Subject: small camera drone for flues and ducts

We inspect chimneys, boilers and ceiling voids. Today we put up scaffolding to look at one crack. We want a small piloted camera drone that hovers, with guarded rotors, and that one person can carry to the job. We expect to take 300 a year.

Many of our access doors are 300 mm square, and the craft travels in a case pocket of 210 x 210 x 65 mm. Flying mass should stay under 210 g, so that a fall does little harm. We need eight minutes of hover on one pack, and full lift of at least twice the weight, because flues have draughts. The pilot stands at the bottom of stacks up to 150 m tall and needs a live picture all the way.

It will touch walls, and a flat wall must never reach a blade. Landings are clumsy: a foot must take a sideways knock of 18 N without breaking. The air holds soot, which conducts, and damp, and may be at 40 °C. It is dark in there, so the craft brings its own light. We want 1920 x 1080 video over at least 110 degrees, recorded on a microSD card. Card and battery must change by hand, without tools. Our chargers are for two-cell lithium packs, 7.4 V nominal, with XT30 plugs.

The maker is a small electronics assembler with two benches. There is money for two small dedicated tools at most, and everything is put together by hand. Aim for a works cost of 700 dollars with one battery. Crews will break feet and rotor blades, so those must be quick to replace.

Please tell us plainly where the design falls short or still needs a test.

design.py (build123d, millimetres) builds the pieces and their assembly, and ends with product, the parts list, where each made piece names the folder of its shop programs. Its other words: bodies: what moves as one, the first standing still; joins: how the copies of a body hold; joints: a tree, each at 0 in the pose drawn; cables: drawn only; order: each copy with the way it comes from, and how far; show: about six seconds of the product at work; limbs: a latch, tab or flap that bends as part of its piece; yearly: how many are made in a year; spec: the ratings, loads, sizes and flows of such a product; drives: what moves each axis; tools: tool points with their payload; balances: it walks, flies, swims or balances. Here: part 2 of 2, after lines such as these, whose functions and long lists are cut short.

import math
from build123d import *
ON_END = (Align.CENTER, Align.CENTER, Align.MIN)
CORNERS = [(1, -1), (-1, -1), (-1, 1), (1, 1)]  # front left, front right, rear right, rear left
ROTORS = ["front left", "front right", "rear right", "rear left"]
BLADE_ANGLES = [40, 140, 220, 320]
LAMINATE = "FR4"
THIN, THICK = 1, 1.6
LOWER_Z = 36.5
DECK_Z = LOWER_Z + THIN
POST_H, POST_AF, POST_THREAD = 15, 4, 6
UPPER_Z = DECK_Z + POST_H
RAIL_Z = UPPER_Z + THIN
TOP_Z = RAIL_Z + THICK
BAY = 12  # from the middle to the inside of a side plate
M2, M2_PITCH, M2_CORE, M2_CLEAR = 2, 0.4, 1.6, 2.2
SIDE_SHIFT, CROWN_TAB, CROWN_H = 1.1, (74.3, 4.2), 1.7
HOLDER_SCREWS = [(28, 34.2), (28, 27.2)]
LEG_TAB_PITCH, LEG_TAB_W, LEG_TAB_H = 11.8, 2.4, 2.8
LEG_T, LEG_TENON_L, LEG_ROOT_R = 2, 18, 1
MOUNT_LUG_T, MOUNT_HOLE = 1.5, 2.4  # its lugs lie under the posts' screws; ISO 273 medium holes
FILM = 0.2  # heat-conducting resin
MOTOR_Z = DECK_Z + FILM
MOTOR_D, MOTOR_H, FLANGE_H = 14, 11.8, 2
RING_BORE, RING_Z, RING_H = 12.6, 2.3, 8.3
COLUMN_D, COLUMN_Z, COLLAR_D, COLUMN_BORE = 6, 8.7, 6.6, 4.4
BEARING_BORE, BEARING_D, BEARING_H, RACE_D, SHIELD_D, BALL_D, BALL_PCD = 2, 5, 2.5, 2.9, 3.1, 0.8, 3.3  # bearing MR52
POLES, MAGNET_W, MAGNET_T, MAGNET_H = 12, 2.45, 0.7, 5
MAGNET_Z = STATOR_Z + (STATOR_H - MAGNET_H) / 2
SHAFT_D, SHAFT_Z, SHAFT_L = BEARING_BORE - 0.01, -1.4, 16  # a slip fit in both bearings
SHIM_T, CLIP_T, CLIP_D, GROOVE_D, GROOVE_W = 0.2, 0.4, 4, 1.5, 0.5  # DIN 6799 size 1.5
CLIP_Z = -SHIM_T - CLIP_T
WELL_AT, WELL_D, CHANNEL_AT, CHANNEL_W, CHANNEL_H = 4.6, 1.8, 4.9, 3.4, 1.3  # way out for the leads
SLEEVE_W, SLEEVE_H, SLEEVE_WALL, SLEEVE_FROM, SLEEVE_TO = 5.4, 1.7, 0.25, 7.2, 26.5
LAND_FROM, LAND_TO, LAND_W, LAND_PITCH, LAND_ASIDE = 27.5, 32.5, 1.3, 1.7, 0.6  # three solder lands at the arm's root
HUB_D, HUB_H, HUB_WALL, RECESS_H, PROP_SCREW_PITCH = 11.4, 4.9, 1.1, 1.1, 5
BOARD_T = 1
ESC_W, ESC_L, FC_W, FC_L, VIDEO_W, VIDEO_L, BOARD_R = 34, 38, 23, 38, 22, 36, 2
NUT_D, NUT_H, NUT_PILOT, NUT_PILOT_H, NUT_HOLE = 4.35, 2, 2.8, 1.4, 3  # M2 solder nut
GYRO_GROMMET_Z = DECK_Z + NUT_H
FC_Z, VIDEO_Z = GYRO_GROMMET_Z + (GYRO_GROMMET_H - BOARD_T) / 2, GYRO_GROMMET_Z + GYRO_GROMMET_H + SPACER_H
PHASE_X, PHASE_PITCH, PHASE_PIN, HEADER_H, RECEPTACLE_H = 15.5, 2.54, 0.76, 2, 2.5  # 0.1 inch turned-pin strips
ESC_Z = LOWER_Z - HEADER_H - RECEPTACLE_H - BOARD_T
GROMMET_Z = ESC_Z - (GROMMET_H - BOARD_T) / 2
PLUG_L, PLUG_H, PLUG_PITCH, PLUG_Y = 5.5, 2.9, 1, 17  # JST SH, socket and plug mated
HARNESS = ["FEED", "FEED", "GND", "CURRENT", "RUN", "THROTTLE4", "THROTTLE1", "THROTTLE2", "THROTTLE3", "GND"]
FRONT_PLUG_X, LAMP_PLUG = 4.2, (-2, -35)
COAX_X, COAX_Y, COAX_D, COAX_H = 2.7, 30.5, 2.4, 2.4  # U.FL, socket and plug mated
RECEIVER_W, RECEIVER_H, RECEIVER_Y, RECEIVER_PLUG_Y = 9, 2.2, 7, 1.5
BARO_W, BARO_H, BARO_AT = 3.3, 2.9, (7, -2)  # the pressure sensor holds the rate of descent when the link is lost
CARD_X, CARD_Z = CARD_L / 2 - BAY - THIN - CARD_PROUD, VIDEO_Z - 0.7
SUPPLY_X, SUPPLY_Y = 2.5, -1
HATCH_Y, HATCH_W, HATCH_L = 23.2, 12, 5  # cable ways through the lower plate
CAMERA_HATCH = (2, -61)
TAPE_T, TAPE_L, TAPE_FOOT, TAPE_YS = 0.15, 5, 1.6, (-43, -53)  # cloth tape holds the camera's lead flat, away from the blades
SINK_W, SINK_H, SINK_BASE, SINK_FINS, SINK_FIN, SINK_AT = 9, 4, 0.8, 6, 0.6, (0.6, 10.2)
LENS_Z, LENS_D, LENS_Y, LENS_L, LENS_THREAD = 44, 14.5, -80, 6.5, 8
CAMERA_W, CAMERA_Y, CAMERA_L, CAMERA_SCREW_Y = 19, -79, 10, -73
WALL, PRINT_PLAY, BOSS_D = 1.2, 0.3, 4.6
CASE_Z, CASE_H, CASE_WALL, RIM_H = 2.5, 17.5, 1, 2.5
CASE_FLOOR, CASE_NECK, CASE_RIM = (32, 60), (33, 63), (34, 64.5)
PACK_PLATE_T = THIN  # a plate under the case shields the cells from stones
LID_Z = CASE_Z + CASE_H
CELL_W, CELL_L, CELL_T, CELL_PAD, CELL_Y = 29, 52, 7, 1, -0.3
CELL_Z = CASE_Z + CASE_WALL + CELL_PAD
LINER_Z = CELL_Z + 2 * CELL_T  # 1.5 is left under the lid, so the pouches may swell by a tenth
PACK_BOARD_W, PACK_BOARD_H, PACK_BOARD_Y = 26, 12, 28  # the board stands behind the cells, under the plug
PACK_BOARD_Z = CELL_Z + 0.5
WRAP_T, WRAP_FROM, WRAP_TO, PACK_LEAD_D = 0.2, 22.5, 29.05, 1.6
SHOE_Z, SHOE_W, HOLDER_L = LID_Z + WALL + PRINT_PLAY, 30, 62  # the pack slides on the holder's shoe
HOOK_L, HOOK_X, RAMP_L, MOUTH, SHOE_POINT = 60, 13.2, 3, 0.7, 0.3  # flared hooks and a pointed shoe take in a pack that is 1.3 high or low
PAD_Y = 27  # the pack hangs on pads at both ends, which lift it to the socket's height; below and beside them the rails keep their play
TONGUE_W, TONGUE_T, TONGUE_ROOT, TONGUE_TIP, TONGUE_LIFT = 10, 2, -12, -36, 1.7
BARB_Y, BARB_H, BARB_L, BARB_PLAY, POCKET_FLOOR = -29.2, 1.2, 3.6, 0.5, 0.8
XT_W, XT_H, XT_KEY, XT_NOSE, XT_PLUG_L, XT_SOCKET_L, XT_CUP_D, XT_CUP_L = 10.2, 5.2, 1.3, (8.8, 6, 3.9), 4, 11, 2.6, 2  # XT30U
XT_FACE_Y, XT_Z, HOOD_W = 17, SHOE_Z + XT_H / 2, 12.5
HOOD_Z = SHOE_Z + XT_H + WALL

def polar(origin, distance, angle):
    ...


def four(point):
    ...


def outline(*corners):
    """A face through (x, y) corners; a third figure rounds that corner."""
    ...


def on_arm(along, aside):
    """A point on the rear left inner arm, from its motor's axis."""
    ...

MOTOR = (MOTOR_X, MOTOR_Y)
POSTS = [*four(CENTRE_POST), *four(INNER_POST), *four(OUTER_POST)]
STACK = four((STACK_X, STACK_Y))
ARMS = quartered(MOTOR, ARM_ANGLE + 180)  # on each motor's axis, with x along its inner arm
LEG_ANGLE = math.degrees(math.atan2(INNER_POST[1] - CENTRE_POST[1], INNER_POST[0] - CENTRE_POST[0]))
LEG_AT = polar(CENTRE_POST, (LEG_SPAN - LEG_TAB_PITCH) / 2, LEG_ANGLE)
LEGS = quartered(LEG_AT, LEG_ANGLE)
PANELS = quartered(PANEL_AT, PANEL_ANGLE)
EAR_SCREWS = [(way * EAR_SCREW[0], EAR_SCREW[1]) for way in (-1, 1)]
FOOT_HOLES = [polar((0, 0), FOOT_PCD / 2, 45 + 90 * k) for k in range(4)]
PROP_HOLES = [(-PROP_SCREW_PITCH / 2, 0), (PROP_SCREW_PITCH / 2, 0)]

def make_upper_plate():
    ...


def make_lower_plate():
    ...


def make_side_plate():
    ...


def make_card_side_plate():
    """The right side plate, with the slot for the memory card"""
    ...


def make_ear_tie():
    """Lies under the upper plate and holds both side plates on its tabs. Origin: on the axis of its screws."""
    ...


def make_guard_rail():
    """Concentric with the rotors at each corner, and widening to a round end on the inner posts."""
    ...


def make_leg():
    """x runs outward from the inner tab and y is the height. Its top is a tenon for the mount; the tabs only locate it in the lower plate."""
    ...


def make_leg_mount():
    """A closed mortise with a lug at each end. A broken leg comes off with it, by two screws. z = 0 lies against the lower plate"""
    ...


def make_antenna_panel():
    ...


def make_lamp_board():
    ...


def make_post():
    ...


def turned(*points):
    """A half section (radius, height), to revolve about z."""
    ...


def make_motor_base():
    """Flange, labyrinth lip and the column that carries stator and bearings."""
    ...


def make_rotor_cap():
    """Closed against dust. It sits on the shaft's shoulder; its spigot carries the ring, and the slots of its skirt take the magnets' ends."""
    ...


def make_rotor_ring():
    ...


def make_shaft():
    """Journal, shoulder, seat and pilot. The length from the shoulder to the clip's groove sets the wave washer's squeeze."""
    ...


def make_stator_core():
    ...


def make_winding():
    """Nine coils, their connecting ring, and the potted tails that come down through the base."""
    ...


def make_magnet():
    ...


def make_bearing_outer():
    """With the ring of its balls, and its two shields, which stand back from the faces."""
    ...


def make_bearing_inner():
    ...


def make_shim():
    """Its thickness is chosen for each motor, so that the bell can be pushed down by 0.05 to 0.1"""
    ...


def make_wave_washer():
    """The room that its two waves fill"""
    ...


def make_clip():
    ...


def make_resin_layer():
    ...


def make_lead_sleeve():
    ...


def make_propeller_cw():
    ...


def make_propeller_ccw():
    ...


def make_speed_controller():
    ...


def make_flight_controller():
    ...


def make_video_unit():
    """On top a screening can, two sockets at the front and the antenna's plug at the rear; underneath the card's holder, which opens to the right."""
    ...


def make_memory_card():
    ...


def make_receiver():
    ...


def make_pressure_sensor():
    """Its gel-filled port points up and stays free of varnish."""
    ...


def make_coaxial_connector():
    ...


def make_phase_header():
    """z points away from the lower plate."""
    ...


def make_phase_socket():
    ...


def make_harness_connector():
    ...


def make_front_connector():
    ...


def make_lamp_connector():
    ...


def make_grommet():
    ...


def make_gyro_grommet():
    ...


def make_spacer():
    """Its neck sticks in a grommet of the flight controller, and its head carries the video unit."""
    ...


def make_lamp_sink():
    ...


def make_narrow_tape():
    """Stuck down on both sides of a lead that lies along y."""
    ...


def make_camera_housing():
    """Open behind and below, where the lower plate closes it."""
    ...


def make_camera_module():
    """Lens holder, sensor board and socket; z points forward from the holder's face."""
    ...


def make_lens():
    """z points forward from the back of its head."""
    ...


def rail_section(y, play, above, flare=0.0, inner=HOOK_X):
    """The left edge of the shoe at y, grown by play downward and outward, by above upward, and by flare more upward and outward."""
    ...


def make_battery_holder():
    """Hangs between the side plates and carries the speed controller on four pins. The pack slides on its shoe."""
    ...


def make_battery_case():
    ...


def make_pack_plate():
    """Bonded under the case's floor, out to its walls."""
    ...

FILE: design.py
def make_battery_lid():
    """Its two hooked rails take the holder's shoe, a blind pocket ahead of the cells takes the barb, and a hood at the rear holds the plug and covers its leads."""
    top, nose, mouth, pocket_w = LID_Z + WALL, -CASE_RIM[1] / 2, -HOOK_L / 2, TONGUE_W - 1
    catch, ramp, back = BARB_Y - BARB_PLAY, BARB_Y + 0.6 + BARB_PLAY, PACK_BOARD_Y + PACK_LEAD_D / 2 + 0.5
    hook = Plane.XZ * outline((HOOK_X, top), (SHOE_W / 2 + PRINT_PLAY + WALL, top), (SHOE_W / 2 + PRINT_PLAY + WALL, top + 2 * (WALL + PRINT_PLAY)), (HOOK_X, top + 2 * (WALL + PRINT_PLAY)))
    channel = [rail_section(y, PRINT_PLAY, above, flare, BAY) for y, above, flare in ((mouth, PRINT_PLAY, MOUTH), (mouth + RAMP_L, PRINT_PLAY, 0), (PAD_Y - 2 * RAMP_L, PRINT_PLAY, 0),
                                                                                      (PAD_Y - RAMP_L, 0, 0), (-mouth, 0, 0))]
    bevel = Plane.YZ.offset(pocket_w / 2 + POCKET_FLOOR) * outline((nose, top - MOUTH), (mouth, top), (nose, top))
    pocket = Plane.YZ * outline((catch, top), (catch, LID_Z), (ramp, LID_Z), (BARB_Y + BARB_L, top))
    floor = Plane.YZ * outline((catch - 0.6, LID_Z), (catch - 0.6, LID_Z - POCKET_FLOOR), (ramp, LID_Z - POCKET_FLOOR), (CELL_Y - CELL_L / 2, LID_Z))
    hood = Plane.YZ * outline((XT_FACE_Y, top), (back + WALL, top), (back + WALL, HOOD_Z, 6), (XT_FACE_Y, HOOD_Z))
    chamber = Plane.YZ * outline((XT_FACE_Y + XT_PLUG_L, LID_Z), (back, LID_Z), (back, XT_Z + XT_CUP_D / 2 + PRINT_PLAY, 5), (XT_FACE_Y + XT_PLUG_L, XT_Z + XT_CUP_D / 2 + PRINT_PLAY))
    with BuildPart() as lid:
        with BuildSketch(Plane.XY.offset(LID_Z)):
            RectangleRounded(*CASE_RIM, 1.5)
        extrude(amount=WALL)
        extrude(hook, amount=HOOK_L / 2, both=True)
        loft(channel, ruled=True, mode=Mode.SUBTRACT)
        extrude(bevel, amount=CASE_RIM[0], dir=(1, 0, 0), mode=Mode.SUBTRACT)
        split(bisect_by=Plane.YZ)
        mirror(about=Plane.YZ)
        with Locations([(x, y, LID_Z - 0.4) for x, y in four([size / 2 - CASE_WALL - PRINT_PLAY - 1.5 for size in CASE_NECK])]):  # locating lugs, beyond the cells' ends
            Box(3, 3, 0.8)
        extrude(floor, amount=pocket_w / 2 + POCKET_FLOOR, both=True)
        extrude(pocket, amount=pocket_w / 2, both=True, mode=Mode.SUBTRACT)
        extrude(hood, amount=HOOD_W / 2, both=True)
        extrude(chamber, amount=SUPPLY_X + XT_CUP_D / 2 + PRINT_PLAY, both=True, mode=Mode.SUBTRACT)
        with Locations((0, XT_FACE_Y + XT_PLUG_L / 2, XT_Z)):
            Box(XT_W + PRINT_PLAY, XT_PLUG_L, XT_H + PRINT_PLAY, mode=Mode.SUBTRACT)
    return lid.part


def make_cell():
    """A pouch whose two tabs reach back to the pack board."""
    reach = PACK_BOARD_Y - BOARD_T / 2 - CELL_Y - CELL_L / 2
    with BuildPart() as pouch:
        Box(CELL_W, CELL_L, CELL_T, align=ON_END)
        fillet(pouch.edges().filter_by(Axis.Y), 1)
        with Locations([(x, (CELL_L + reach) / 2, CELL_T / 2) for x in (-8, 8)]):
            Box(5, reach, 0.3)
    return pouch.part


def make_cell_pad():
    with BuildPart() as pad:
        Box(CELL_W - 4, 2 * WRAP_FROM - 1, CELL_PAD, align=ON_END)
    return pad.part


def make_cell_liner():
    """A soft rim between the upper pouch and the lid; the pouch's face swells into its open middle."""
    with BuildPart() as liner:
        with BuildSketch():
            Rectangle(CELL_W - 2, 2 * WRAP_FROM - 1)
            offset(amount=-2, mode=Mode.SUBTRACT)
        extrude(amount=LID_Z - LINER_Z)
    return liner.part


def make_pack_board():
    with BuildPart() as board:
        Box(PACK_BOARD_W, BOARD_T, PACK_BOARD_H, align=ON_END)
    return board.part


def make_pack_wrap():
    """Shrunk over the pack board, the tabs and the cells' ends, so that no bare metal lies behind the case's slots. z = 0 is between the cells."""
    with BuildPart() as wrap:
        with BuildSketch(Plane.XZ.offset(-WRAP_FROM)):
            RectangleRounded(CELL_W + 2 * WRAP_T, 2 * (CELL_T + WRAP_T), 1 + WRAP_T)
        extrude(amount=WRAP_FROM - WRAP_TO)
        with BuildSketch(Plane.XZ.offset(-WRAP_FROM)):
            RectangleRounded(CELL_W, 2 * CELL_T, 1)
        extrude(amount=WRAP_FROM - WRAP_TO + WRAP_T, mode=Mode.SUBTRACT)
        with Locations([(side * SUPPLY_X, PACK_BOARD_Y, CELL_T) for side in (-1, 1)]):
            Cylinder(PACK_LEAD_D / 2, WRAP_T, align=ON_END, mode=Mode.SUBTRACT)
    return wrap.part


def keyed(width, height):
    """The section of an XT30, across y: two corners are bevelled, so that it mates one way only."""
    x, z = width / 2, height / 2
    return Plane.XZ * outline((x, -z), (x, z), (XT_KEY - x, z), (-x, z - XT_KEY), (-x, XT_KEY - z), (XT_KEY - x, -z))


def make_pack_plug():
    """Body, nose and two solder cups. Origin: the middle of its mating face."""
    body, nose = keyed(XT_W, XT_H), keyed(XT_NOSE[0], XT_NOSE[2])
    with BuildPart() as plug:
        extrude(body, amount=XT_PLUG_L, dir=(0, 1, 0))
        extrude(nose, amount=XT_NOSE[1], dir=(0, -1, 0))
        chamfer(plug.faces().sort_by(Axis.Y)[0].edges(), 0.4)
        with Locations([(side * SUPPLY_X, XT_PLUG_L + XT_CUP_L / 2) for side in (-1, 1)]):
            Cylinder(XT_CUP_D / 2, XT_CUP_L, rotation=(90, 0, 0))
    return plug.part


def make_pack_socket():
    body, hollow = keyed(XT_W, XT_H), keyed(XT_NOSE[0] + 0.1, XT_NOSE[2] + 0.1)
    with BuildPart() as socket:
        extrude(body, amount=XT_SOCKET_L, dir=(0, -1, 0))
        extrude(hollow, amount=XT_NOSE[1] + 0.2, dir=(0, -1, 0), mode=Mode.SUBTRACT)
        with Locations([(side * SUPPLY_X, -XT_SOCKET_L - XT_CUP_L / 2) for side in (-1, 1)]):
            Cylinder(XT_CUP_D / 2, XT_CUP_L, rotation=(90, 0, 0))
    return socket.part


# ---------------------------------------------------------------- fasteners

def screw(length, head_d, head_h, socket, d=M2):
    section = turned((0, -length), (d / 2 - 0.2, -length), (d / 2, 0.2 - length), (d / 2, 0), (head_d / 2, 0), (head_d / 2, head_h, 0.75 * head_h), (0, head_h))
    with BuildPart() as part:
        revolve(section, Axis.Z)
        extrude(Plane.XY.offset(head_h) * socket, amount=0.7 * head_h, dir=(0, 0, -1), mode=Mode.SUBTRACT)
    return part.part


def hexagon(across_flats):
    return outline(*[polar((0, 0), across_flats / math.sqrt(3), 60 * k) for k in range(6)])


def make_button_screw(length):
    return screw(length, 3.5, 1, hexagon(1.3))


def make_tapping_screw(d, length):
    with BuildSketch() as cross:
        with PolarLocations(0, 2, angular_range=180):
            Rectangle(0.95 * d, 0.25 * d)
    return screw(length, 1.9 * d, 0.83 * d, cross.sketch, d)


def make_solder_nut():
    with BuildPart() as nut:
        Cylinder(NUT_D / 2, NUT_H, align=ON_END)
        with Locations((0, 0, -NUT_PILOT_H)):
            Cylinder(NUT_PILOT / 2, NUT_PILOT_H, align=ON_END)
        Hole(M2 / 2)
    return nut.part


# ---------------------------------------------------------------- places

FLIP, UPRIGHT = Rot(180, 0, 0), Rot(90, 0, 0)
BASES = [Pos(0, 0, MOTOR_Z) * arm for arm in ARMS]
BELLS = [Pos(x, y, MOTOR_Z) * Rot(0, 0, angle) for (x, y), angle in zip(four(MOTOR), BLADE_ANGLES)]
BEARING_ZS = (0, COLUMN_Z - BEARING_H)
PANEL_PLACES = [Pos(0, 0, DECK_Z) * panel * Rot(0, 0, turn) * Pos(0, THIN / 2) * UPRIGHT for panel, turn in zip(PANELS, (0, 180, 0, 180))]  # z faces outward
SIDE_SCREWS = [(way * y, z) for y, z in HOLDER_SCREWS for way in (-1, 1)]

if __name__ == "__main__":
    rail, leg, post, ear_tie = make_guard_rail(), make_leg(), make_post(), make_ear_tie()
    lamp, sink, panel = make_lamp_board(), make_lamp_sink(), make_antenna_panel()
    mount, tape, cell = make_leg_mount(), make_narrow_tape(), make_cell()
    base, cap, ring, shaft = make_motor_base(), make_rotor_cap(), make_rotor_ring(), make_shaft()
    core, winding, magnet = make_stator_core(), make_winding(), make_magnet()
    outer, inner, wave, shim, clip = make_bearing_outer(), make_bearing_inner(), make_wave_washer(), make_shim(), make_clip()
    resin, sleeve, prop_cw, prop_ccw = make_resin_layer(), make_lead_sleeve(), make_propeller_cw(), make_propeller_ccw()
    motor_screw, post_screw, prop_screw, stack_screw = (make_button_screw(length) for length in (4, 6, 7, 12))
    tapping_screw, ear_screw = make_tapping_screw(2, 6), make_tapping_screw(1.4, 5)
    nut, small_grommet, gyro_grommet, spacer = make_solder_nut(), make_grommet(), make_gyro_grommet(), make_spacer()
    harness_plug, lamp_plug, coax_plug = make_harness_connector(), make_lamp_connector(), make_coaxial_connector()
    header, receptacle = make_phase_header(), make_phase_socket()
    assembly = Compound(children=[
        Pos(0, 0, LOWER_Z) * make_lower_plate(),  # Lower plate-1
        Pos(0, 0, UPPER_Z) * make_upper_plate(),  # Upper plate-1
        Plane.YZ.offset(BAY).location * make_side_plate(),  # Side plate-1
        Plane.YZ.offset(-BAY - THIN).location * make_card_side_plate(),  # Card side plate-1
        *[Pos(0, y, z) * ear_tie for y, z in EAR_SCREWS],  # Ear tie
        *[Pos(side * (BAY + THIN), y, z) * Rot(0, side * 90, 0) * ear_screw for side in (1, -1) for y, z in EAR_SCREWS],  # Ear screw
        *[Pos(0, 0, RAIL_Z) * Rot(0, 0, turn) * rail for turn in (0, 180)],  # Guard rail
        *[place * Pos(0, LEG_T / 2) * UPRIGHT * leg for place in LEGS],  # Leg
        *[place * Pos(LEG_TAB_PITCH / 2, 0, LOWER_Z) * FLIP * mount for place in LEGS],  # Leg mount
        *[Pos(x, y, DECK_Z) * post for x, y in POSTS],  # Post
        *[Pos(x, y, LOWER_Z - MOUNT_LUG_T if k < 8 else LOWER_Z) * FLIP * post_screw for k, (x, y) in enumerate(POSTS)],  # Bottom screw
        *[Pos(x, y, RAIL_Z if k < 4 else TOP_Z) * post_screw for k, (x, y) in enumerate(POSTS)],  # Top screw
        *[place * lamp for place in PANEL_PLACES[:2]],  # Lamp board
        *[place * Pos(-side * SINK_AT[0], SINK_AT[1]) * FLIP * sink for place, side in zip(PANEL_PLACES, (1, -1))],  # Lamp sink
        *[place * panel for place in PANEL_PLACES[2:]],  # Antenna panel
        *[place * Pos(0, 0, -FILM) * resin for place in BASES],  # Resin layer
        *[place * base for place in BASES],  # Motor base
        *[place * core for place in BASES],  # Stator core
        *[place * winding for place in BASES],  # Winding
        *[place * Pos(0, 0, z) * outer for place in BASES for z in BEARING_ZS],  # Bearing outer ring
        *[place * Pos(0, 0, z) * inner for place in BASES for z in BEARING_ZS],  # Bearing inner ring
        *[place * Pos(x, y, -FILM - THIN) * FLIP * motor_screw for place in BASES for x, y in FOOT_HOLES],  # Motor screw
        *[place * Pos(0, 0, -FILM) * sleeve for place in BASES],  # Lead sleeve
        *[place * Pos(0, 0, SHAFT_Z) * shaft for place in BELLS],  # Shaft
        *[place * cap for place in BELLS],  # Rotor cap
        *[place * Pos(0, 0, RING_Z) * ring for place in BELLS],  # Rotor ring
        *[place * Pos(0, 0, MAGNET_Z) * Rot(0, 0, k * 360 / POLES) * magnet for place in BELLS for k in range(POLES)],  # Magnet
        *[place * Pos(0, 0, COLUMN_Z) * wave for place in BELLS],  # Wave washer
        *[place * Pos(0, 0, -SHIM_T) * shim for place in BELLS],  # Shim
        *[place * Pos(0, 0, CLIP_Z) * clip for place in BELLS],  # Clip
        *[place * Pos(0, 0, MOTOR_H) * prop_cw for place in BELLS[0::2]],  # Propeller CW
        *[place * Pos(0, 0, MOTOR_H) * prop_ccw for place in BELLS[1::2]],  # Propeller CCW
        *[place * Pos(x, y, MOTOR_H + HUB_H) * prop_screw for place in BELLS for x, y in PROP_HOLES],  # Propeller screw
        *[Pos(x, y, DECK_Z) * nut for x, y in STACK],  # Solder nut
        *[Pos(x, y, GYRO_GROMMET_Z) * gyro_grommet for x, y in STACK],  # Gyro grommet
        *[Pos(x, y, GYRO_GROMMET_Z) * spacer for x, y in STACK],  # Spacer
        *[Pos(x, y, VIDEO_Z + BOARD_T) * stack_screw for x, y in STACK],  # Stack screw
        *[Pos(x, y, GROMMET_Z) * small_grommet for x, y in STACK],  # Grommet
        Pos(0, 0, ESC_Z) * make_speed_controller(),  # Speed controller-1
        *[Pos(side * PHASE_X, 0, LOWER_Z) * FLIP * header for side in (1, -1)],  # Phase header
        *[Pos(side * PHASE_X, 0, ESC_Z + BOARD_T) * receptacle for side in (1, -1)],  # Phase socket
        Pos(0, 0, FC_Z) * make_flight_controller(),  # Flight controller-1
        Pos(0, RECEIVER_Y, FC_Z + BOARD_T) * make_receiver(),  # Receiver-1
        Pos(*BARO_AT, FC_Z + BOARD_T) * make_pressure_sensor(),  # Pressure sensor-1
        Pos(0, 0, VIDEO_Z) * make_video_unit(),  # Video unit-1
        Pos(CARD_X, 0, CARD_Z) * make_memory_card(),  # Memory card-1
        *[Pos(0, PLUG_Y, z + BOARD_T) * harness_plug for z in (ESC_Z, FC_Z)],  # Harness connector
        Pos(-FRONT_PLUG_X, -PLUG_Y, FC_Z + BOARD_T) * Rot(0, 0, 180) * make_front_connector(),  # Front connector-1
        Pos(FRONT_PLUG_X, -PLUG_Y, FC_Z + BOARD_T) * Rot(0, 0, 180) * lamp_plug,  # Lamp connector-1
        Pos(*LAMP_PLUG, LOWER_Z) * Rot(0, 180, 0) * lamp_plug,  # Lamp connector-2
        *[Pos(side * COAX_X, COAX_Y, DECK_Z) * coax_plug for side in (1, -1)],  # Coaxial connector
        *[Pos(CAMERA_HATCH[0], y, LOWER_Z) * Rot(0, 180, 0) * tape for y in TAPE_YS],  # Narrow tape
        make_camera_housing(),  # Camera housing-1
        Pos(0, CAMERA_Y + WALL, LENS_Z) * UPRIGHT * make_camera_module(),  # Camera module-1
        Pos(0, LENS_Y, LENS_Z) * UPRIGHT * make_lens(),  # Lens-1
        *[Pos(side * (BAY + THIN), CAMERA_SCREW_Y, LENS_Z) * Rot(0, side * 90, 0) * tapping_screw for side in (1, -1)],  # Camera screw
        make_battery_holder(),  # Battery holder-1
        *[Pos(side * (BAY + THIN), y, z) * Rot(0, side * 90, 0) * tapping_screw for side in (1, -1) for y, z in SIDE_SCREWS],  # Holder screw
        Pos(0, XT_FACE_Y, XT_Z) * make_pack_socket(),  # Pack socket-1
        Pos(0, 0, CASE_Z) * make_battery_case(),  # Battery case-1
        Pos(0, 0, CASE_Z - PACK_PLATE_T) * make_pack_plate(),  # Pack plate-1
        make_battery_lid(),  # Battery lid-1
        Pos(0, 0, CELL_Z - CELL_PAD) * make_cell_pad(),  # Cell pad-1
        *[Pos(0, CELL_Y, CELL_Z + k * CELL_T) * cell for k in range(2)],  # Cell
        Pos(0, 0, LINER_Z) * make_cell_liner(),  # Cell liner-1
        Pos(0, PACK_BOARD_Y, PACK_BOARD_Z) * make_pack_board(),  # Pack board-1
        Pos(0, 0, CELL_Z + CELL_T) * make_pack_wrap(),  # Pack wrap-1
        Pos(0, XT_FACE_Y, XT_Z) * make_pack_plug(),  # Pack plug-1
    ])


# ---------------------------------------------------------------- product

def copies(name, count, first=1):
    return [f"{name}-{k}" for k in range(first, first + count)]


def made(folder, material, finish, **more):
    return {"folder": folder, "material": material, "finish": finish, **more}


def bought(name, material, finish, grams, **more):
    return {"bought": name, "material": material, "finish": finish, "grams": grams, **more}


def thread(male, start, end, d=M2, pitch=M2_PITCH):
    return {"male": male, "d": d, "pitch": pitch, "from": [0, 0, start], "to": [0, 0, end]}


def button_screw(length, grams):
    return bought(f"low button head socket screw M2 x {length}, head 3.5 x 1, stainless, with locking patch", "stainless steel", "stainless steel", grams, threads=[thread(True, 0, -length)])


YELLOW, BLACK = "#e0aa32 plastic", "#26282a plastic"
# In hover a motor loses 3 W. Bell, flange and leads shed 0.03 W a kelvin and the lower plate's copper 0.04, so the winding, of 155 C wire, runs under 50 K warm; 4.7 A is for bursts of five seconds
STATOR = "brushless motor stator, wound, 10.8 x 4.5, 9 slots, 5200 KV, 7.4 V 2.4 A continuous"
BEARING = "ball bearing MR52ZZ, 2 x 5 x 2.5"

PIECES = {
    "Lower plate": made("lower_plate", LAMINATE, YELLOW),
    "Upper plate": made("upper_plate", LAMINATE, YELLOW),
    "Side plate": made("side_plate", LAMINATE, BLACK),
    "Card side plate": made("card_side_plate", LAMINATE, BLACK),
    "Ear tie": made("ear_tie", "PA12", YELLOW),
    "Guard rail": made("guard_rail", LAMINATE, BLACK),
    "Leg": made("leg", LAMINATE, BLACK),
    "Leg mount": made("leg_mount", "aluminium 6061-T6", "black anodised"),
    "Antenna panel": made("antenna_panel", LAMINATE, BLACK),
    "Motor base": made("motor_base", "aluminium 6061-T6", "aluminium"),
    "Rotor cap": made("rotor_cap", "aluminium 7075-T6", "aluminium"),
    "Rotor ring": made("rotor_ring", "free-cutting steel 11SMnPb30", "nickel"),
    "Shaft": made("shaft", "stainless steel 420", "stainless steel"),
    "Spacer": made("spacer", "aluminium 6061-T6", "aluminium"),
    "Propeller CW": made("propeller_cw", "PA6", "white plastic"),
    "Propeller CCW": made("propeller_ccw", "PA6", "white plastic"),
    "Camera housing": made("camera_housing", "PA12", YELLOW),
    "Battery holder": made("battery_holder", "PA12", "black plastic"),
    "Battery case": made("battery_case", "PA12", "#35373a plastic"),
    "Battery lid": made("battery_lid", "PA12", BLACK),
    "Pack plate": made("pack_plate", LAMINATE, BLACK),
    "Speed controller": made("speed_controller", "FR4", "black plastic"),
    "Flight controller": made("flight_controller", "FR4", "black plastic"),
    "Lamp board": made("lamp_board", "FR4", "black plastic"),
    "Post": bought("hexagon standoff M2 x 15, female-female, 4 across flats, aluminium", "aluminium", "black anodised", 0.46,
                   threads=[thread(False, 0, POST_THREAD), thread(False, POST_H, POST_H - POST_THREAD)]),
    "Bottom screw": button_screw(6, 0.18),
    "Top screw": button_screw(6, 0.18),
    "Propeller screw": button_screw(7, 0.2),
    "Stack screw": button_screw(12, 0.29),
    "Motor screw": button_screw(4, 0.14),
    "Holder screw": {"bought": "TAPPING 2x6"},
    "Camera screw": {"bought": "TAPPING 2x6"},
    "Ear screw": {"bought": "TAPPING 1.4x5", "finish": "blackened steel"},
    "Solder nut": bought("surface-mount solder nut M2, 4.35 x 2, tinned steel", "steel", "zinc steel", 0.22, threads=[thread(False, NUT_H, -NUT_PILOT_H)]),
    "Clip": {"bought": "DIN6799 1.5"},
    "Shim": bought("shim ring 2 x 3.1 x 0.2, chosen from 0.15 to 0.35 in steps of 0.05", "brass", "brass", 0.007),
    "Wave washer": bought("wave spring washer 2.1 x 3.1 x 0.08, two waves, free height 0.25, 1.1 N at 0.15", "stainless spring steel", "stainless steel", 0.003),
    "Bearing outer ring": bought(BEARING, "bearing steel", "steel", 0.14),
    "Bearing inner ring": bought(BEARING, "bearing steel", "steel", 0.06),
    "Stator core": bought(STATOR, "electrical steel", "dark green paint", 1.1),
    "Winding": bought(STATOR, "copper", "copper", 0.7),
    "Magnet": bought("neodymium arc magnet N48SH, 5 x 2.45 x 0.7", "neodymium", "nickel", 0.066),
    "Resin layer": bought("heat-conducting resin film 0.2, 3 W/mK", "filled silicone resin", "grey plastic", 0.06),
    "Lead sleeve": bought("flat heat-shrink sleeve 5.4 wide", "polyolefin", "#a9aaae plastic", 0.07),
    "Narrow tape": bought("cloth adhesive tape 5 wide", "fabric", "black fabric", 0.005),
    "Lamp sink": bought("heat sink 9 x 9 x 4, self-adhesive", "aluminium", "black anodised", 0.45),
    "Grommet": bought("anti-vibration grommet M2 for a 3 mm hole", "silicone", "blue rubber", 0.06),
    "Gyro grommet": bought("anti-vibration grommet M3 for a 4 mm hole, 4.4 high", "silicone", "blue rubber", 0.07),
    "Phase header": bought("turned-pin header strip, 6 ways, 2.54 pitch, surface-mount, 5 A", "nylon", "black plastic", 0.25),
    "Phase socket": bought("turned-pin socket strip, 6 ways, 2.54 pitch, low profile, 5 A", "nylon", "black plastic", 0.3),
    "Lamp connector": bought("JST SH connector, 2 ways, socket and plug, 1 A", "nylon", "white plastic", 0.09),
    "Coaxial connector": bought("U.FL coaxial connector, socket and plug", "brass", "brass", 0.06),
    "Harness connector": bought("JST SH connector, 10 ways, socket and plug, 1 A", "nylon", "white plastic", 0.3),
    "Front connector": bought("JST SH connector, 4 ways, socket and plug, 1 A", "nylon", "white plastic", 0.15),
    "Receiver": bought("radio receiver module 2.4 GHz, 5 V 0.3 W", "circuit board", "dark green plastic", 0.5),
    "Pressure sensor": bought("barometric pressure sensor, gel-filled, 3.3 x 3.3 x 2.9", "ceramic and steel", "stainless steel", 0.1),
    "Video unit": bought("video transmitter and card recorder module 5.7 GHz, 5 V 2 W", "circuit board", "black plastic", 5.25),
    "Memory card": bought("microSD memory card", "plastic", "black plastic", 0.25),
    "Camera module": bought("low-light camera module 1920 x 1080, 5 V 0.7 W", "circuit board", "black plastic", 2, threads=[thread(False, 0, -5, LENS_THREAD, 0.5)]),
    "Lens": bought("wide-angle lens M8 x 0.5, 130 degrees", "aluminium and glass", "black plastic", 2.6, threads=[thread(True, -1, -6.2, LENS_THREAD, 0.5)]),
    "Cell": bought("lithium polymer pouch cell 702952, 3.7 V, 1000 mAh, 25 C", "foil pouch, lithium polymer", "black plastic", 22.5),
    "Cell pad": bought("double-sided foam tape 1", "foam", "black rubber", 0.15),
    "Cell liner": bought("soft open-cell foam tape 1.5, double-sided", "foam", "black rubber", 0.03),
    "Pack board": bought("battery protection and balance board 2S, 30 A, with fuse and thermistor", "circuit board", "green plastic", 1.2),
    "Pack wrap": bought("adhesive-lined heat-shrink wrap 0.2", "polyolefin", "black plastic", 0.2),
    "Pack plug": bought("XT30U-F connector with solder cups, 15 A, 30 A in bursts", "nylon", "black plastic", 0.9),
    "Pack socket": bought("XT30U-M connector with solder cups, 15 A, 30 A in bursts", "nylon", "black plastic", 0.8),
}


def put(names, way=None, travel=30):
    names = [names] if isinstance(names, str) else names
    return {"put": names, "from": way, "travel": travel} if way else {"put": names}


def lead(d, finish, *corners):
    """A cable from corner to corner, each bent on a radius of a little over three diameters."""
    corners = [Vector(c) for c in corners]
    ways = [(b - a).normalized() for a, b in zip(corners, corners[1:])]
    stations = [(corners[0], ways[0])]
    for corner, before, after in zip(corners[1:], ways, ways[1:]):
        run = 3.05 * d * math.tan(math.radians(before.get_angle(after)) / 2)
        stations += [(corner - before * run, before), (corner + after * run, after)]
    stations.append((corners[-1], ways[-1]))
    return {"d": d, "finish": finish, "through": [["frame", [round(v, 2) for v in at], [round(v, 3) for v in way]] for at, way in stations]}


def phase_lead(sx, sy, k):
    """From the winding's tails through the sleeve, to lie along its land."""
    close, spread, level = (k - 1) * 1.05, LAND_ASIDE + (k - 1) * LAND_PITCH, DECK_Z + SLEEVE_H / 2
    way = [(*on_arm(along, aside), z) for along, aside, z in ((WELL_AT + WELL_D / 2, close, level), (SLEEVE_TO - 9, close, level), (SLEEVE_TO - 3, 1.6 * close, level), (SLEEVE_TO, 1.6 * close, level),
                                                               (LAND_FROM + 1.5, spread, DECK_Z + 0.5), (LAND_TO - 0.5, spread, DECK_Z + 0.5))]
    return lead(1, ("white silicone", "#e8b8b0 silicone", "white silicone")[k], *[(sx * x, sy * y, z) for x, y, z in way])


def lamp_lead(apart, colour):
    """Down through the front hatch, to the socket under the spine."""
    upper, lower, under = FRONT_PLUG_X + apart, LAMP_PLUG[0] + apart, LOWER_Z - PLUG_H / 2
    return lead(0.8, f"{colour} silicone", (upper, -PLUG_END, FC_PLUG_Z), (upper, -22.6, FC_PLUG_Z), (lower, -22.6, under), (lower, LAMP_PLUG[1] + PLUG_L / 2, under))

def antenna_lead(side, *start):
    """A short coaxial lead, over the harness and down to its socket on the deck."""
    drop, level = HATCH_Y + 3, DECK_Z + COAX_H - 0.6
    return lead(0.8, "black rubber", *[(side * COAX_X, y, z) for y, z in (*start, (drop, start[-1][1]), (drop, level), (COAX_Y - COAX_D / 2, level))])


def motor_steps(k):
    n, rotor = k + 1, f"bell {ROTORS[k]}"
    aside = [-round(v, 3) for v in (*polar((0, 0), 1, BLADE_ANGLES[k]), 0)]
    return {"group": f"motor {ROTORS[k]}", "steps": [
        put(f"Motor base-{n}"),
        put([f"Bearing outer ring-{2 * n - 1}", f"Bearing inner ring-{2 * n - 1}"], DOWN, 6),
        put([f"Bearing outer ring-{2 * n}", f"Bearing inner ring-{2 * n}"], UP, 6),
        put([f"Stator core-{n}", f"Winding-{n}"], UP, 12),
        # once cured, the bell is balanced to G6.3 by a dab of epoxy inside the cap's skirt
        {"group": rotor, "steps": [put(f"Rotor cap-{n}"), put(f"Shaft-{n}", DOWN, 16), put(f"Rotor ring-{n}", DOWN, 15), put(copies("Magnet", POLES, POLES * k + 1), DOWN, 12),
                                   put(f"Wave washer-{n}", DOWN, 12)]},
        put(f"@{rotor}", UP, 15), put(f"Shim-{n}", DOWN, 4), put(f"Clip-{n}", aside, 10)]}


def rotor_pieces(k):
    n = k + 1
    return [*[f"{name}-{n}" for name in ("Shaft", "Rotor cap", "Rotor ring", "Wave washer", "Shim", "Clip")], PROPELLERS[k], *copies("Magnet", POLES, POLES * k + 1),
            *copies("Bearing inner ring", 2, 2 * k + 1), *copies("Propeller screw", 2, 2 * k + 1)]


def motor_joins(k):
    n = k + 1
    return [[f"Stator core-{n}", f"Motor base-{n}", "glue"], [f"Shaft-{n}", f"Rotor cap-{n}", "glue"], [f"Rotor ring-{n}", f"Rotor cap-{n}", "glue"],
            [f"Clip-{n}", f"Shaft-{n}", "snap"], [f"Lead sleeve-{n}", "Lower plate-1", "glue"],
            *[[ring, f"Motor base-{n}", "glue"] for ring in copies("Bearing outer ring", 2, 2 * k + 1)],
            *[[magnet, f"Rotor ring-{n}", "glue"] for magnet in copies("Magnet", POLES, POLES * k + 1)]]


def spin(degrees):
    return {name: degrees * (-1, 1)[k % 2] for k, name in enumerate(ROTORS)}


UP, DOWN, LEFT, RIGHT, FRONT, REAR = [0, 0, 1], [0, 0, -1], [1, 0, 0], [-1, 0, 0], [0, -1, 0], [0, 1, 0]
PROPELLERS = ["Propeller CW-1", "Propeller CCW-1", "Propeller CW-2", "Propeller CCW-2"]
PLUG_END = PLUG_Y + PLUG_L / 2
ESC_PLUG_Z, FC_PLUG_Z, VIDEO_PLUG_Z = (z + BOARD_T + PLUG_H / 2 for z in (ESC_Z, FC_Z, VIDEO_Z))
WIRE_COLOURS = {"FEED": "red", "GND": "black", "CURRENT": "yellow", "RUN": "green"}
HARNESS_XS = [((len(HARNESS) - 1) / 2 - k) * PLUG_PITCH for k in range(len(HARNESS))]
PANEL_BOARDS = [*copies("Lamp board", 2), *copies("Antenna panel", 2)]
DECK_PARTS, UNDERSIDE_PARTS = [*copies("Solder nut", 4), *copies("Coaxial connector", 2)], [*copies("Phase header", 2), "Lamp connector-2"]
FC_PARTS, ESC_PARTS = ["Harness connector-2", "Front connector-1", "Lamp connector-1", "Receiver-1", "Pressure sensor-1"], ["Harness connector-1", *copies("Phase socket", 2)]

product = {
    "name": "Inspection quadcopter",
    "yearly": 300,
    "pieces": PIECES,
    "balances": True,
    "bodies": {"frame": ["Lower plate-1"], **{f"{name} rotor": rotor_pieces(k) for k, name in enumerate(ROTORS)}},
    "joints": [{"name": name, "type": "hinge", "on": "frame", "moves": f"{name} rotor", "at": [x, y, MOTOR_Z + COLUMN_Z / 2], "axis": UP} for name, (x, y) in zip(ROTORS, four(MOTOR))],
    # 5200 rpm a volt is 1.84 mN m an ampere, less 0.25 A for losses. Hover asks 4.0 mN m (2.4 A) at 18,000 rpm; the speed controller governs
    # each motor to 26,000 rpm, where the propeller asks 8.2 mN m (4.7 A) and the four lift 2.1 times the weight
    "drives": [{"joint": name, "by": [f"Stator core-{k + 1}", f"Rotor ring-{k + 1}"], "rated": 0.004, "peak": 0.0082, "speed": 26000 * 6, "brake": False} for k, name in enumerate(ROTORS)],
    "limbs": [{"name": "pack latch", "of": "Battery holder-1", "at": [0, TONGUE_ROOT, SHOE_Z + TONGUE_T / 2], "axis": RIGHT, "range": [0, 4.5],
               "box": [[-TONGUE_W / 2 - PRINT_PLAY, TONGUE_TIP - 1, SHOE_Z - BARB_H - 0.1], [TONGUE_W / 2 + PRINT_PLAY, TONGUE_ROOT, SHOE_Z + TONGUE_T + 0.1]]}],
    "tools": [{"on": "Lens-1", "at": [0, LENS_Y - LENS_L, LENS_Z], "payload_kg": 0}],
    "joins": [
        *[join for k in range(4) for join in motor_joins(k)],
        # each tenon is sanded bare and bedded in toughened epoxy, its shoulder flush with the mount's seat; the tabs stay dry
        *[[f"Leg-{n}", f"Leg mount-{n}", "glue"] for n in range(1, 5)],
        *[[f"Lamp sink-{n}", f"Lamp board-{n}", "glue"] for n in (1, 2)],
        *[[strip, "Lower plate-1", "glue"] for strip in copies("Narrow tape", 2)],
        *[[part, "Lower plate-1", "solder"] for part in (*PANEL_BOARDS, *DECK_PARTS, *UNDERSIDE_PARTS)],
        *[[part, "Speed controller-1", "solder"] for part in ESC_PARTS], *[[part, "Flight controller-1", "solder"] for part in FC_PARTS],
        *[[rubber, "Battery holder-1", "snap"] for rubber in copies("Grommet", 4)],
        ["Memory card-1", "Video unit-1", "snap"],
        ["Lens-1", "Camera module-1", "glue"],  # a dab locks the focus
        ["Camera module-1", "Camera housing-1", "glue"],
        # socket and plug are each bonded in a gauge that locates on the rails, so the rails alone carry the pack's weight
        ["Pack socket-1", "Battery holder-1", "glue"], ["Pack plug-1", "Battery lid-1", "glue"],
        ["Cell pad-1", "Battery case-1", "glue"], ["Cell-1", "Cell pad-1", "glue"], ["Cell-2", "Cell-1", "glue"], ["Cell liner-1", "Cell-2", "glue"], ["Cell liner-1", "Battery lid-1", "glue"],
        *[[part, "Pack board-1", "solder"] for part in copies("Cell", 2)], *[[part, "Pack wrap-1", "glue"] for part in copies("Cell", 2)],
        ["Pack plate-1", "Battery case-1", "glue"], ["Battery lid-1", "Battery case-1", "glue"], ["Battery lid-1", "Battery holder-1", "snap"],
    ],
    # Rails:
    #   7.4 V, 20 A at most (6.7 A in hover): two cells good for 25 A, the 30 A pack board with its fuse, XT30 and 20 AWG pairs, the speed controller and its shunt.
    #     The flight controller reads the shunt and eases the throttle at 20 A, so only a short trips the pack board.
    #   7.4 V, 1 A: a 2 A fuse on the speed controller, then two pairs of the ten-way harness to the flight controller, beside four throttle lines, the run line and the current signal.
    #   5 V, 0.7 A: a step-down converter on the flight controller, for video unit, camera, receiver and the logic regulator; a four-way plug.
    #   3.3 V, 0.7 A: a second step-down converter there, for the two lamps; a two-way plug.
    #   3.3 V, 0.1 A: one regulator on each controller, for the microcontrollers and the inertial and pressure sensors.
    # Each motor: a sensorless three-phase bridge of 6 A on the speed controller, by three pins of a phase header, tracks in the lower plate and three 26 AWG leads
    #   that are soldered from above at the arm's root. It brakes electrically, and the back-EMF stands for an encoder.
    # Lamps: the flight controller's dimming transistor, by one pair to the lower plate and its tracks. Camera: the video unit, by a four-core lead.
    # Antennas, etched on the rear panels: receiver and video unit, each by a short coaxial lead and a 50 ohm line in the lower plate.
    # Stop: disarming drops the run line, which turns all four bridges off; pulling the pack isolates all.
    # Loss of link: the flight controller brings the craft down under power at 0.8 m/s, by its pressure sensor, and disarms only after landing.
    "cables": [
        *[phase_lead(sx, sy, k) for sx, sy in CORNERS for k in range(3)],
        *[lead(PACK_LEAD_D, f"{colour} silicone", (x, cup, XT_Z), (x, y, XT_Z), (x, y, z)) for x, colour in ((SUPPLY_X, "red"), (-SUPPLY_X, "black"))
          for cup, y, z in ((XT_FACE_Y + XT_PLUG_L + XT_CUP_L, PACK_BOARD_Y, PACK_BOARD_Z + PACK_BOARD_H), (XT_FACE_Y - XT_SOCKET_L - XT_CUP_L, SUPPLY_Y, ESC_Z))],
        *[lead(0.8, WIRE_COLOURS.get(net, "white") + " silicone", (x, PLUG_END, FC_PLUG_Z), (x, HATCH_Y, FC_PLUG_Z), (x, HATCH_Y, ESC_PLUG_Z), (x, PLUG_END, ESC_PLUG_Z))
          for x, net in zip(HARNESS_XS, HARNESS)],
        *[lead(0.8, f"{colour} silicone", (x, -PLUG_END, FC_PLUG_Z), (x, -22.6, FC_PLUG_Z), (x, -22.6, VIDEO_PLUG_Z), (x, -VIDEO_L / 2 - 0.25, VIDEO_PLUG_Z))
          for x, colour in zip((-FRONT_PLUG_X + k - 1.5 for k in range(4)), WIRE_COLOURS.values())],
        lamp_lead(-PLUG_PITCH / 2, "red"), lamp_lead(PLUG_PITCH / 2, "black"),
        lead(1.2, "black rubber", (FRONT_PLUG_X, -VIDEO_L / 2 - 0.25, VIDEO_PLUG_Z), (FRONT_PLUG_X, -24.8, VIDEO_PLUG_Z), (FRONT_PLUG_X, -22.3, LOWER_Z - 1.3), (CAMERA_HATCH[0], -38, LOWER_Z - 0.65),
             (CAMERA_HATCH[0], CAMERA_HATCH[1] + 1.7, LOWER_Z - 0.65), (CAMERA_HATCH[0], CAMERA_HATCH[1] - 4.3, LENS_Z - 3), (CAMERA_HATCH[0], CAMERA_Y + WALL + 9.2, LENS_Z - 3)),
        antenna_lead(1, (PLUG_Y - 1 + COAX_D / 2, VIDEO_Z + BOARD_T + COAX_H - 0.6)),
        antenna_lead(-1, (RECEIVER_Y + RECEIVER_PLUG_Y + COAX_D / 2, FC_PLUG_Z + 1.15), (11, FC_PLUG_Z + 1.15), (13.5, VIDEO_Z - 0.8)),
    ],
    "order": [
        put("Lower plate-1"), put(DECK_PARTS, UP, 6), put(UNDERSIDE_PARTS, DOWN, 6), put(PANEL_BOARDS, UP, 10),
        put("Lamp sink-1", [-0.44, 0.9, 0], 5), put("Lamp sink-2", [0.44, 0.9, 0], 5),
        *[step for n in range(1, 5) for step in ({"group": f"leg {n}", "steps": [put(f"Leg mount-{n}"), put(f"Leg-{n}", DOWN, 10)]}, put(f"@leg {n}", DOWN, 10))],
        put(copies("Post", 12), UP, 10), put(copies("Bottom screw", 12), DOWN, 10),
        put(copies("Resin layer", 4), UP, 10),
        *[step for k, name in enumerate(ROTORS) for step in (motor_steps(k), put(f"@motor {name}", UP))],
        put(copies("Motor screw", 16), DOWN, 10), put(copies("Lead sleeve", 4), UP, 10),
        # the supply leads are soldered on the bench, from the speed controller's open top; the whole then plugs onto the phase headers
        {"group": "power", "steps": [
            put("Battery holder-1"), put("Pack socket-1", REAR, 30),
            {"group": "speed controller", "steps": [put("Speed controller-1"), put(ESC_PARTS, UP, 6), put(copies("Grommet", 4), UP, 8)]}, put("@speed controller", UP, 15)]},
        put("@power", DOWN, 20),
        # every lead is plugged on the open deck, the receiver's before the video unit covers it; none runs through the cage
        {"group": "flight controller", "steps": [put("Flight controller-1"), put(FC_PARTS, UP, 6), put(copies("Gyro grommet", 4), UP, 8), put(copies("Spacer", 4), UP, 8)]},
        put("@flight controller", UP, 20), put("Video unit-1", UP, 15), put(copies("Stack screw", 4), UP, 15),
        {"group": "camera", "steps": [put("Camera housing-1"), put("Camera module-1", REAR, 15), put("Lens-1", FRONT, 12)]},
        put("@camera", UP, 25), put(copies("Narrow tape", 2), DOWN, 5),
        {"group": "cage", "steps": [
            put("Upper plate-1"), *[{"put": [name], "path": [[side * SIDE_SHIFT, 0, 0], [0, 0, -10]]} for name, side in (("Side plate-1", 1), ("Card side plate-1", -1))],
            put(copies("Ear tie", 2), DOWN, 20), put(copies("Ear screw", 2), LEFT, 6), put(copies("Ear screw", 2, 3), RIGHT, 6)]},
        put("@cage", UP, 35), put(copies("Guard rail", 2), UP, 10), put(copies("Top screw", 12), UP, 10),
        put(["Camera screw-1", *copies("Holder screw", 4)], LEFT, 8), put(["Camera screw-2", *copies("Holder screw", 4, 5)], RIGHT, 8),
        put(PROPELLERS, UP, 15), put(copies("Propeller screw", 8), UP, 10), put("Memory card-1", RIGHT, 15),
        # the pack is built on its upturned lid: the plug goes in with its leads, tabs and leads are soldered to the board in the open, and the case and its plate come last
        {"group": "battery", "steps": [
            put("Battery lid-1"), put("Pack plug-1", FRONT, 10), put("Cell liner-1", DOWN, 5), put("Cell-2", DOWN, 10), put("Cell-1", DOWN, 10),
            put("Pack board-1", REAR, 5), put("Pack wrap-1", REAR, 12), put("Cell pad-1", DOWN, 5), put("Battery case-1", DOWN, 20), put("Pack plate-1", DOWN, 5)]},
        put("@battery", REAR, 70),
    ],
    "show": [{"move": spin(360), "seconds": 1.5}, {"light": True, "seconds": 0.5}, {"move": spin(3600), "seconds": 4, "steady": True}],
    "spec": {"size": [179, 191, 56], "grams": 194, "volts": 7.4, "watts": 49.5, "run_hours": 0.134,
             "loads": [*[{"on": name, "newtons": 1, "way": UP, "at": [x, y, MOTOR_Z + MOTOR_H]} for name, (x, y) in zip(PROPELLERS, four(MOTOR))],
                       {"on": "Leg-4", "newtons": 18, "way": [*polar((0, 0), 1, LEG_ANGLE - 90), 0], "at": [*polar(LEG_AT, 9.5, LEG_ANGLE), 1]}]},
}
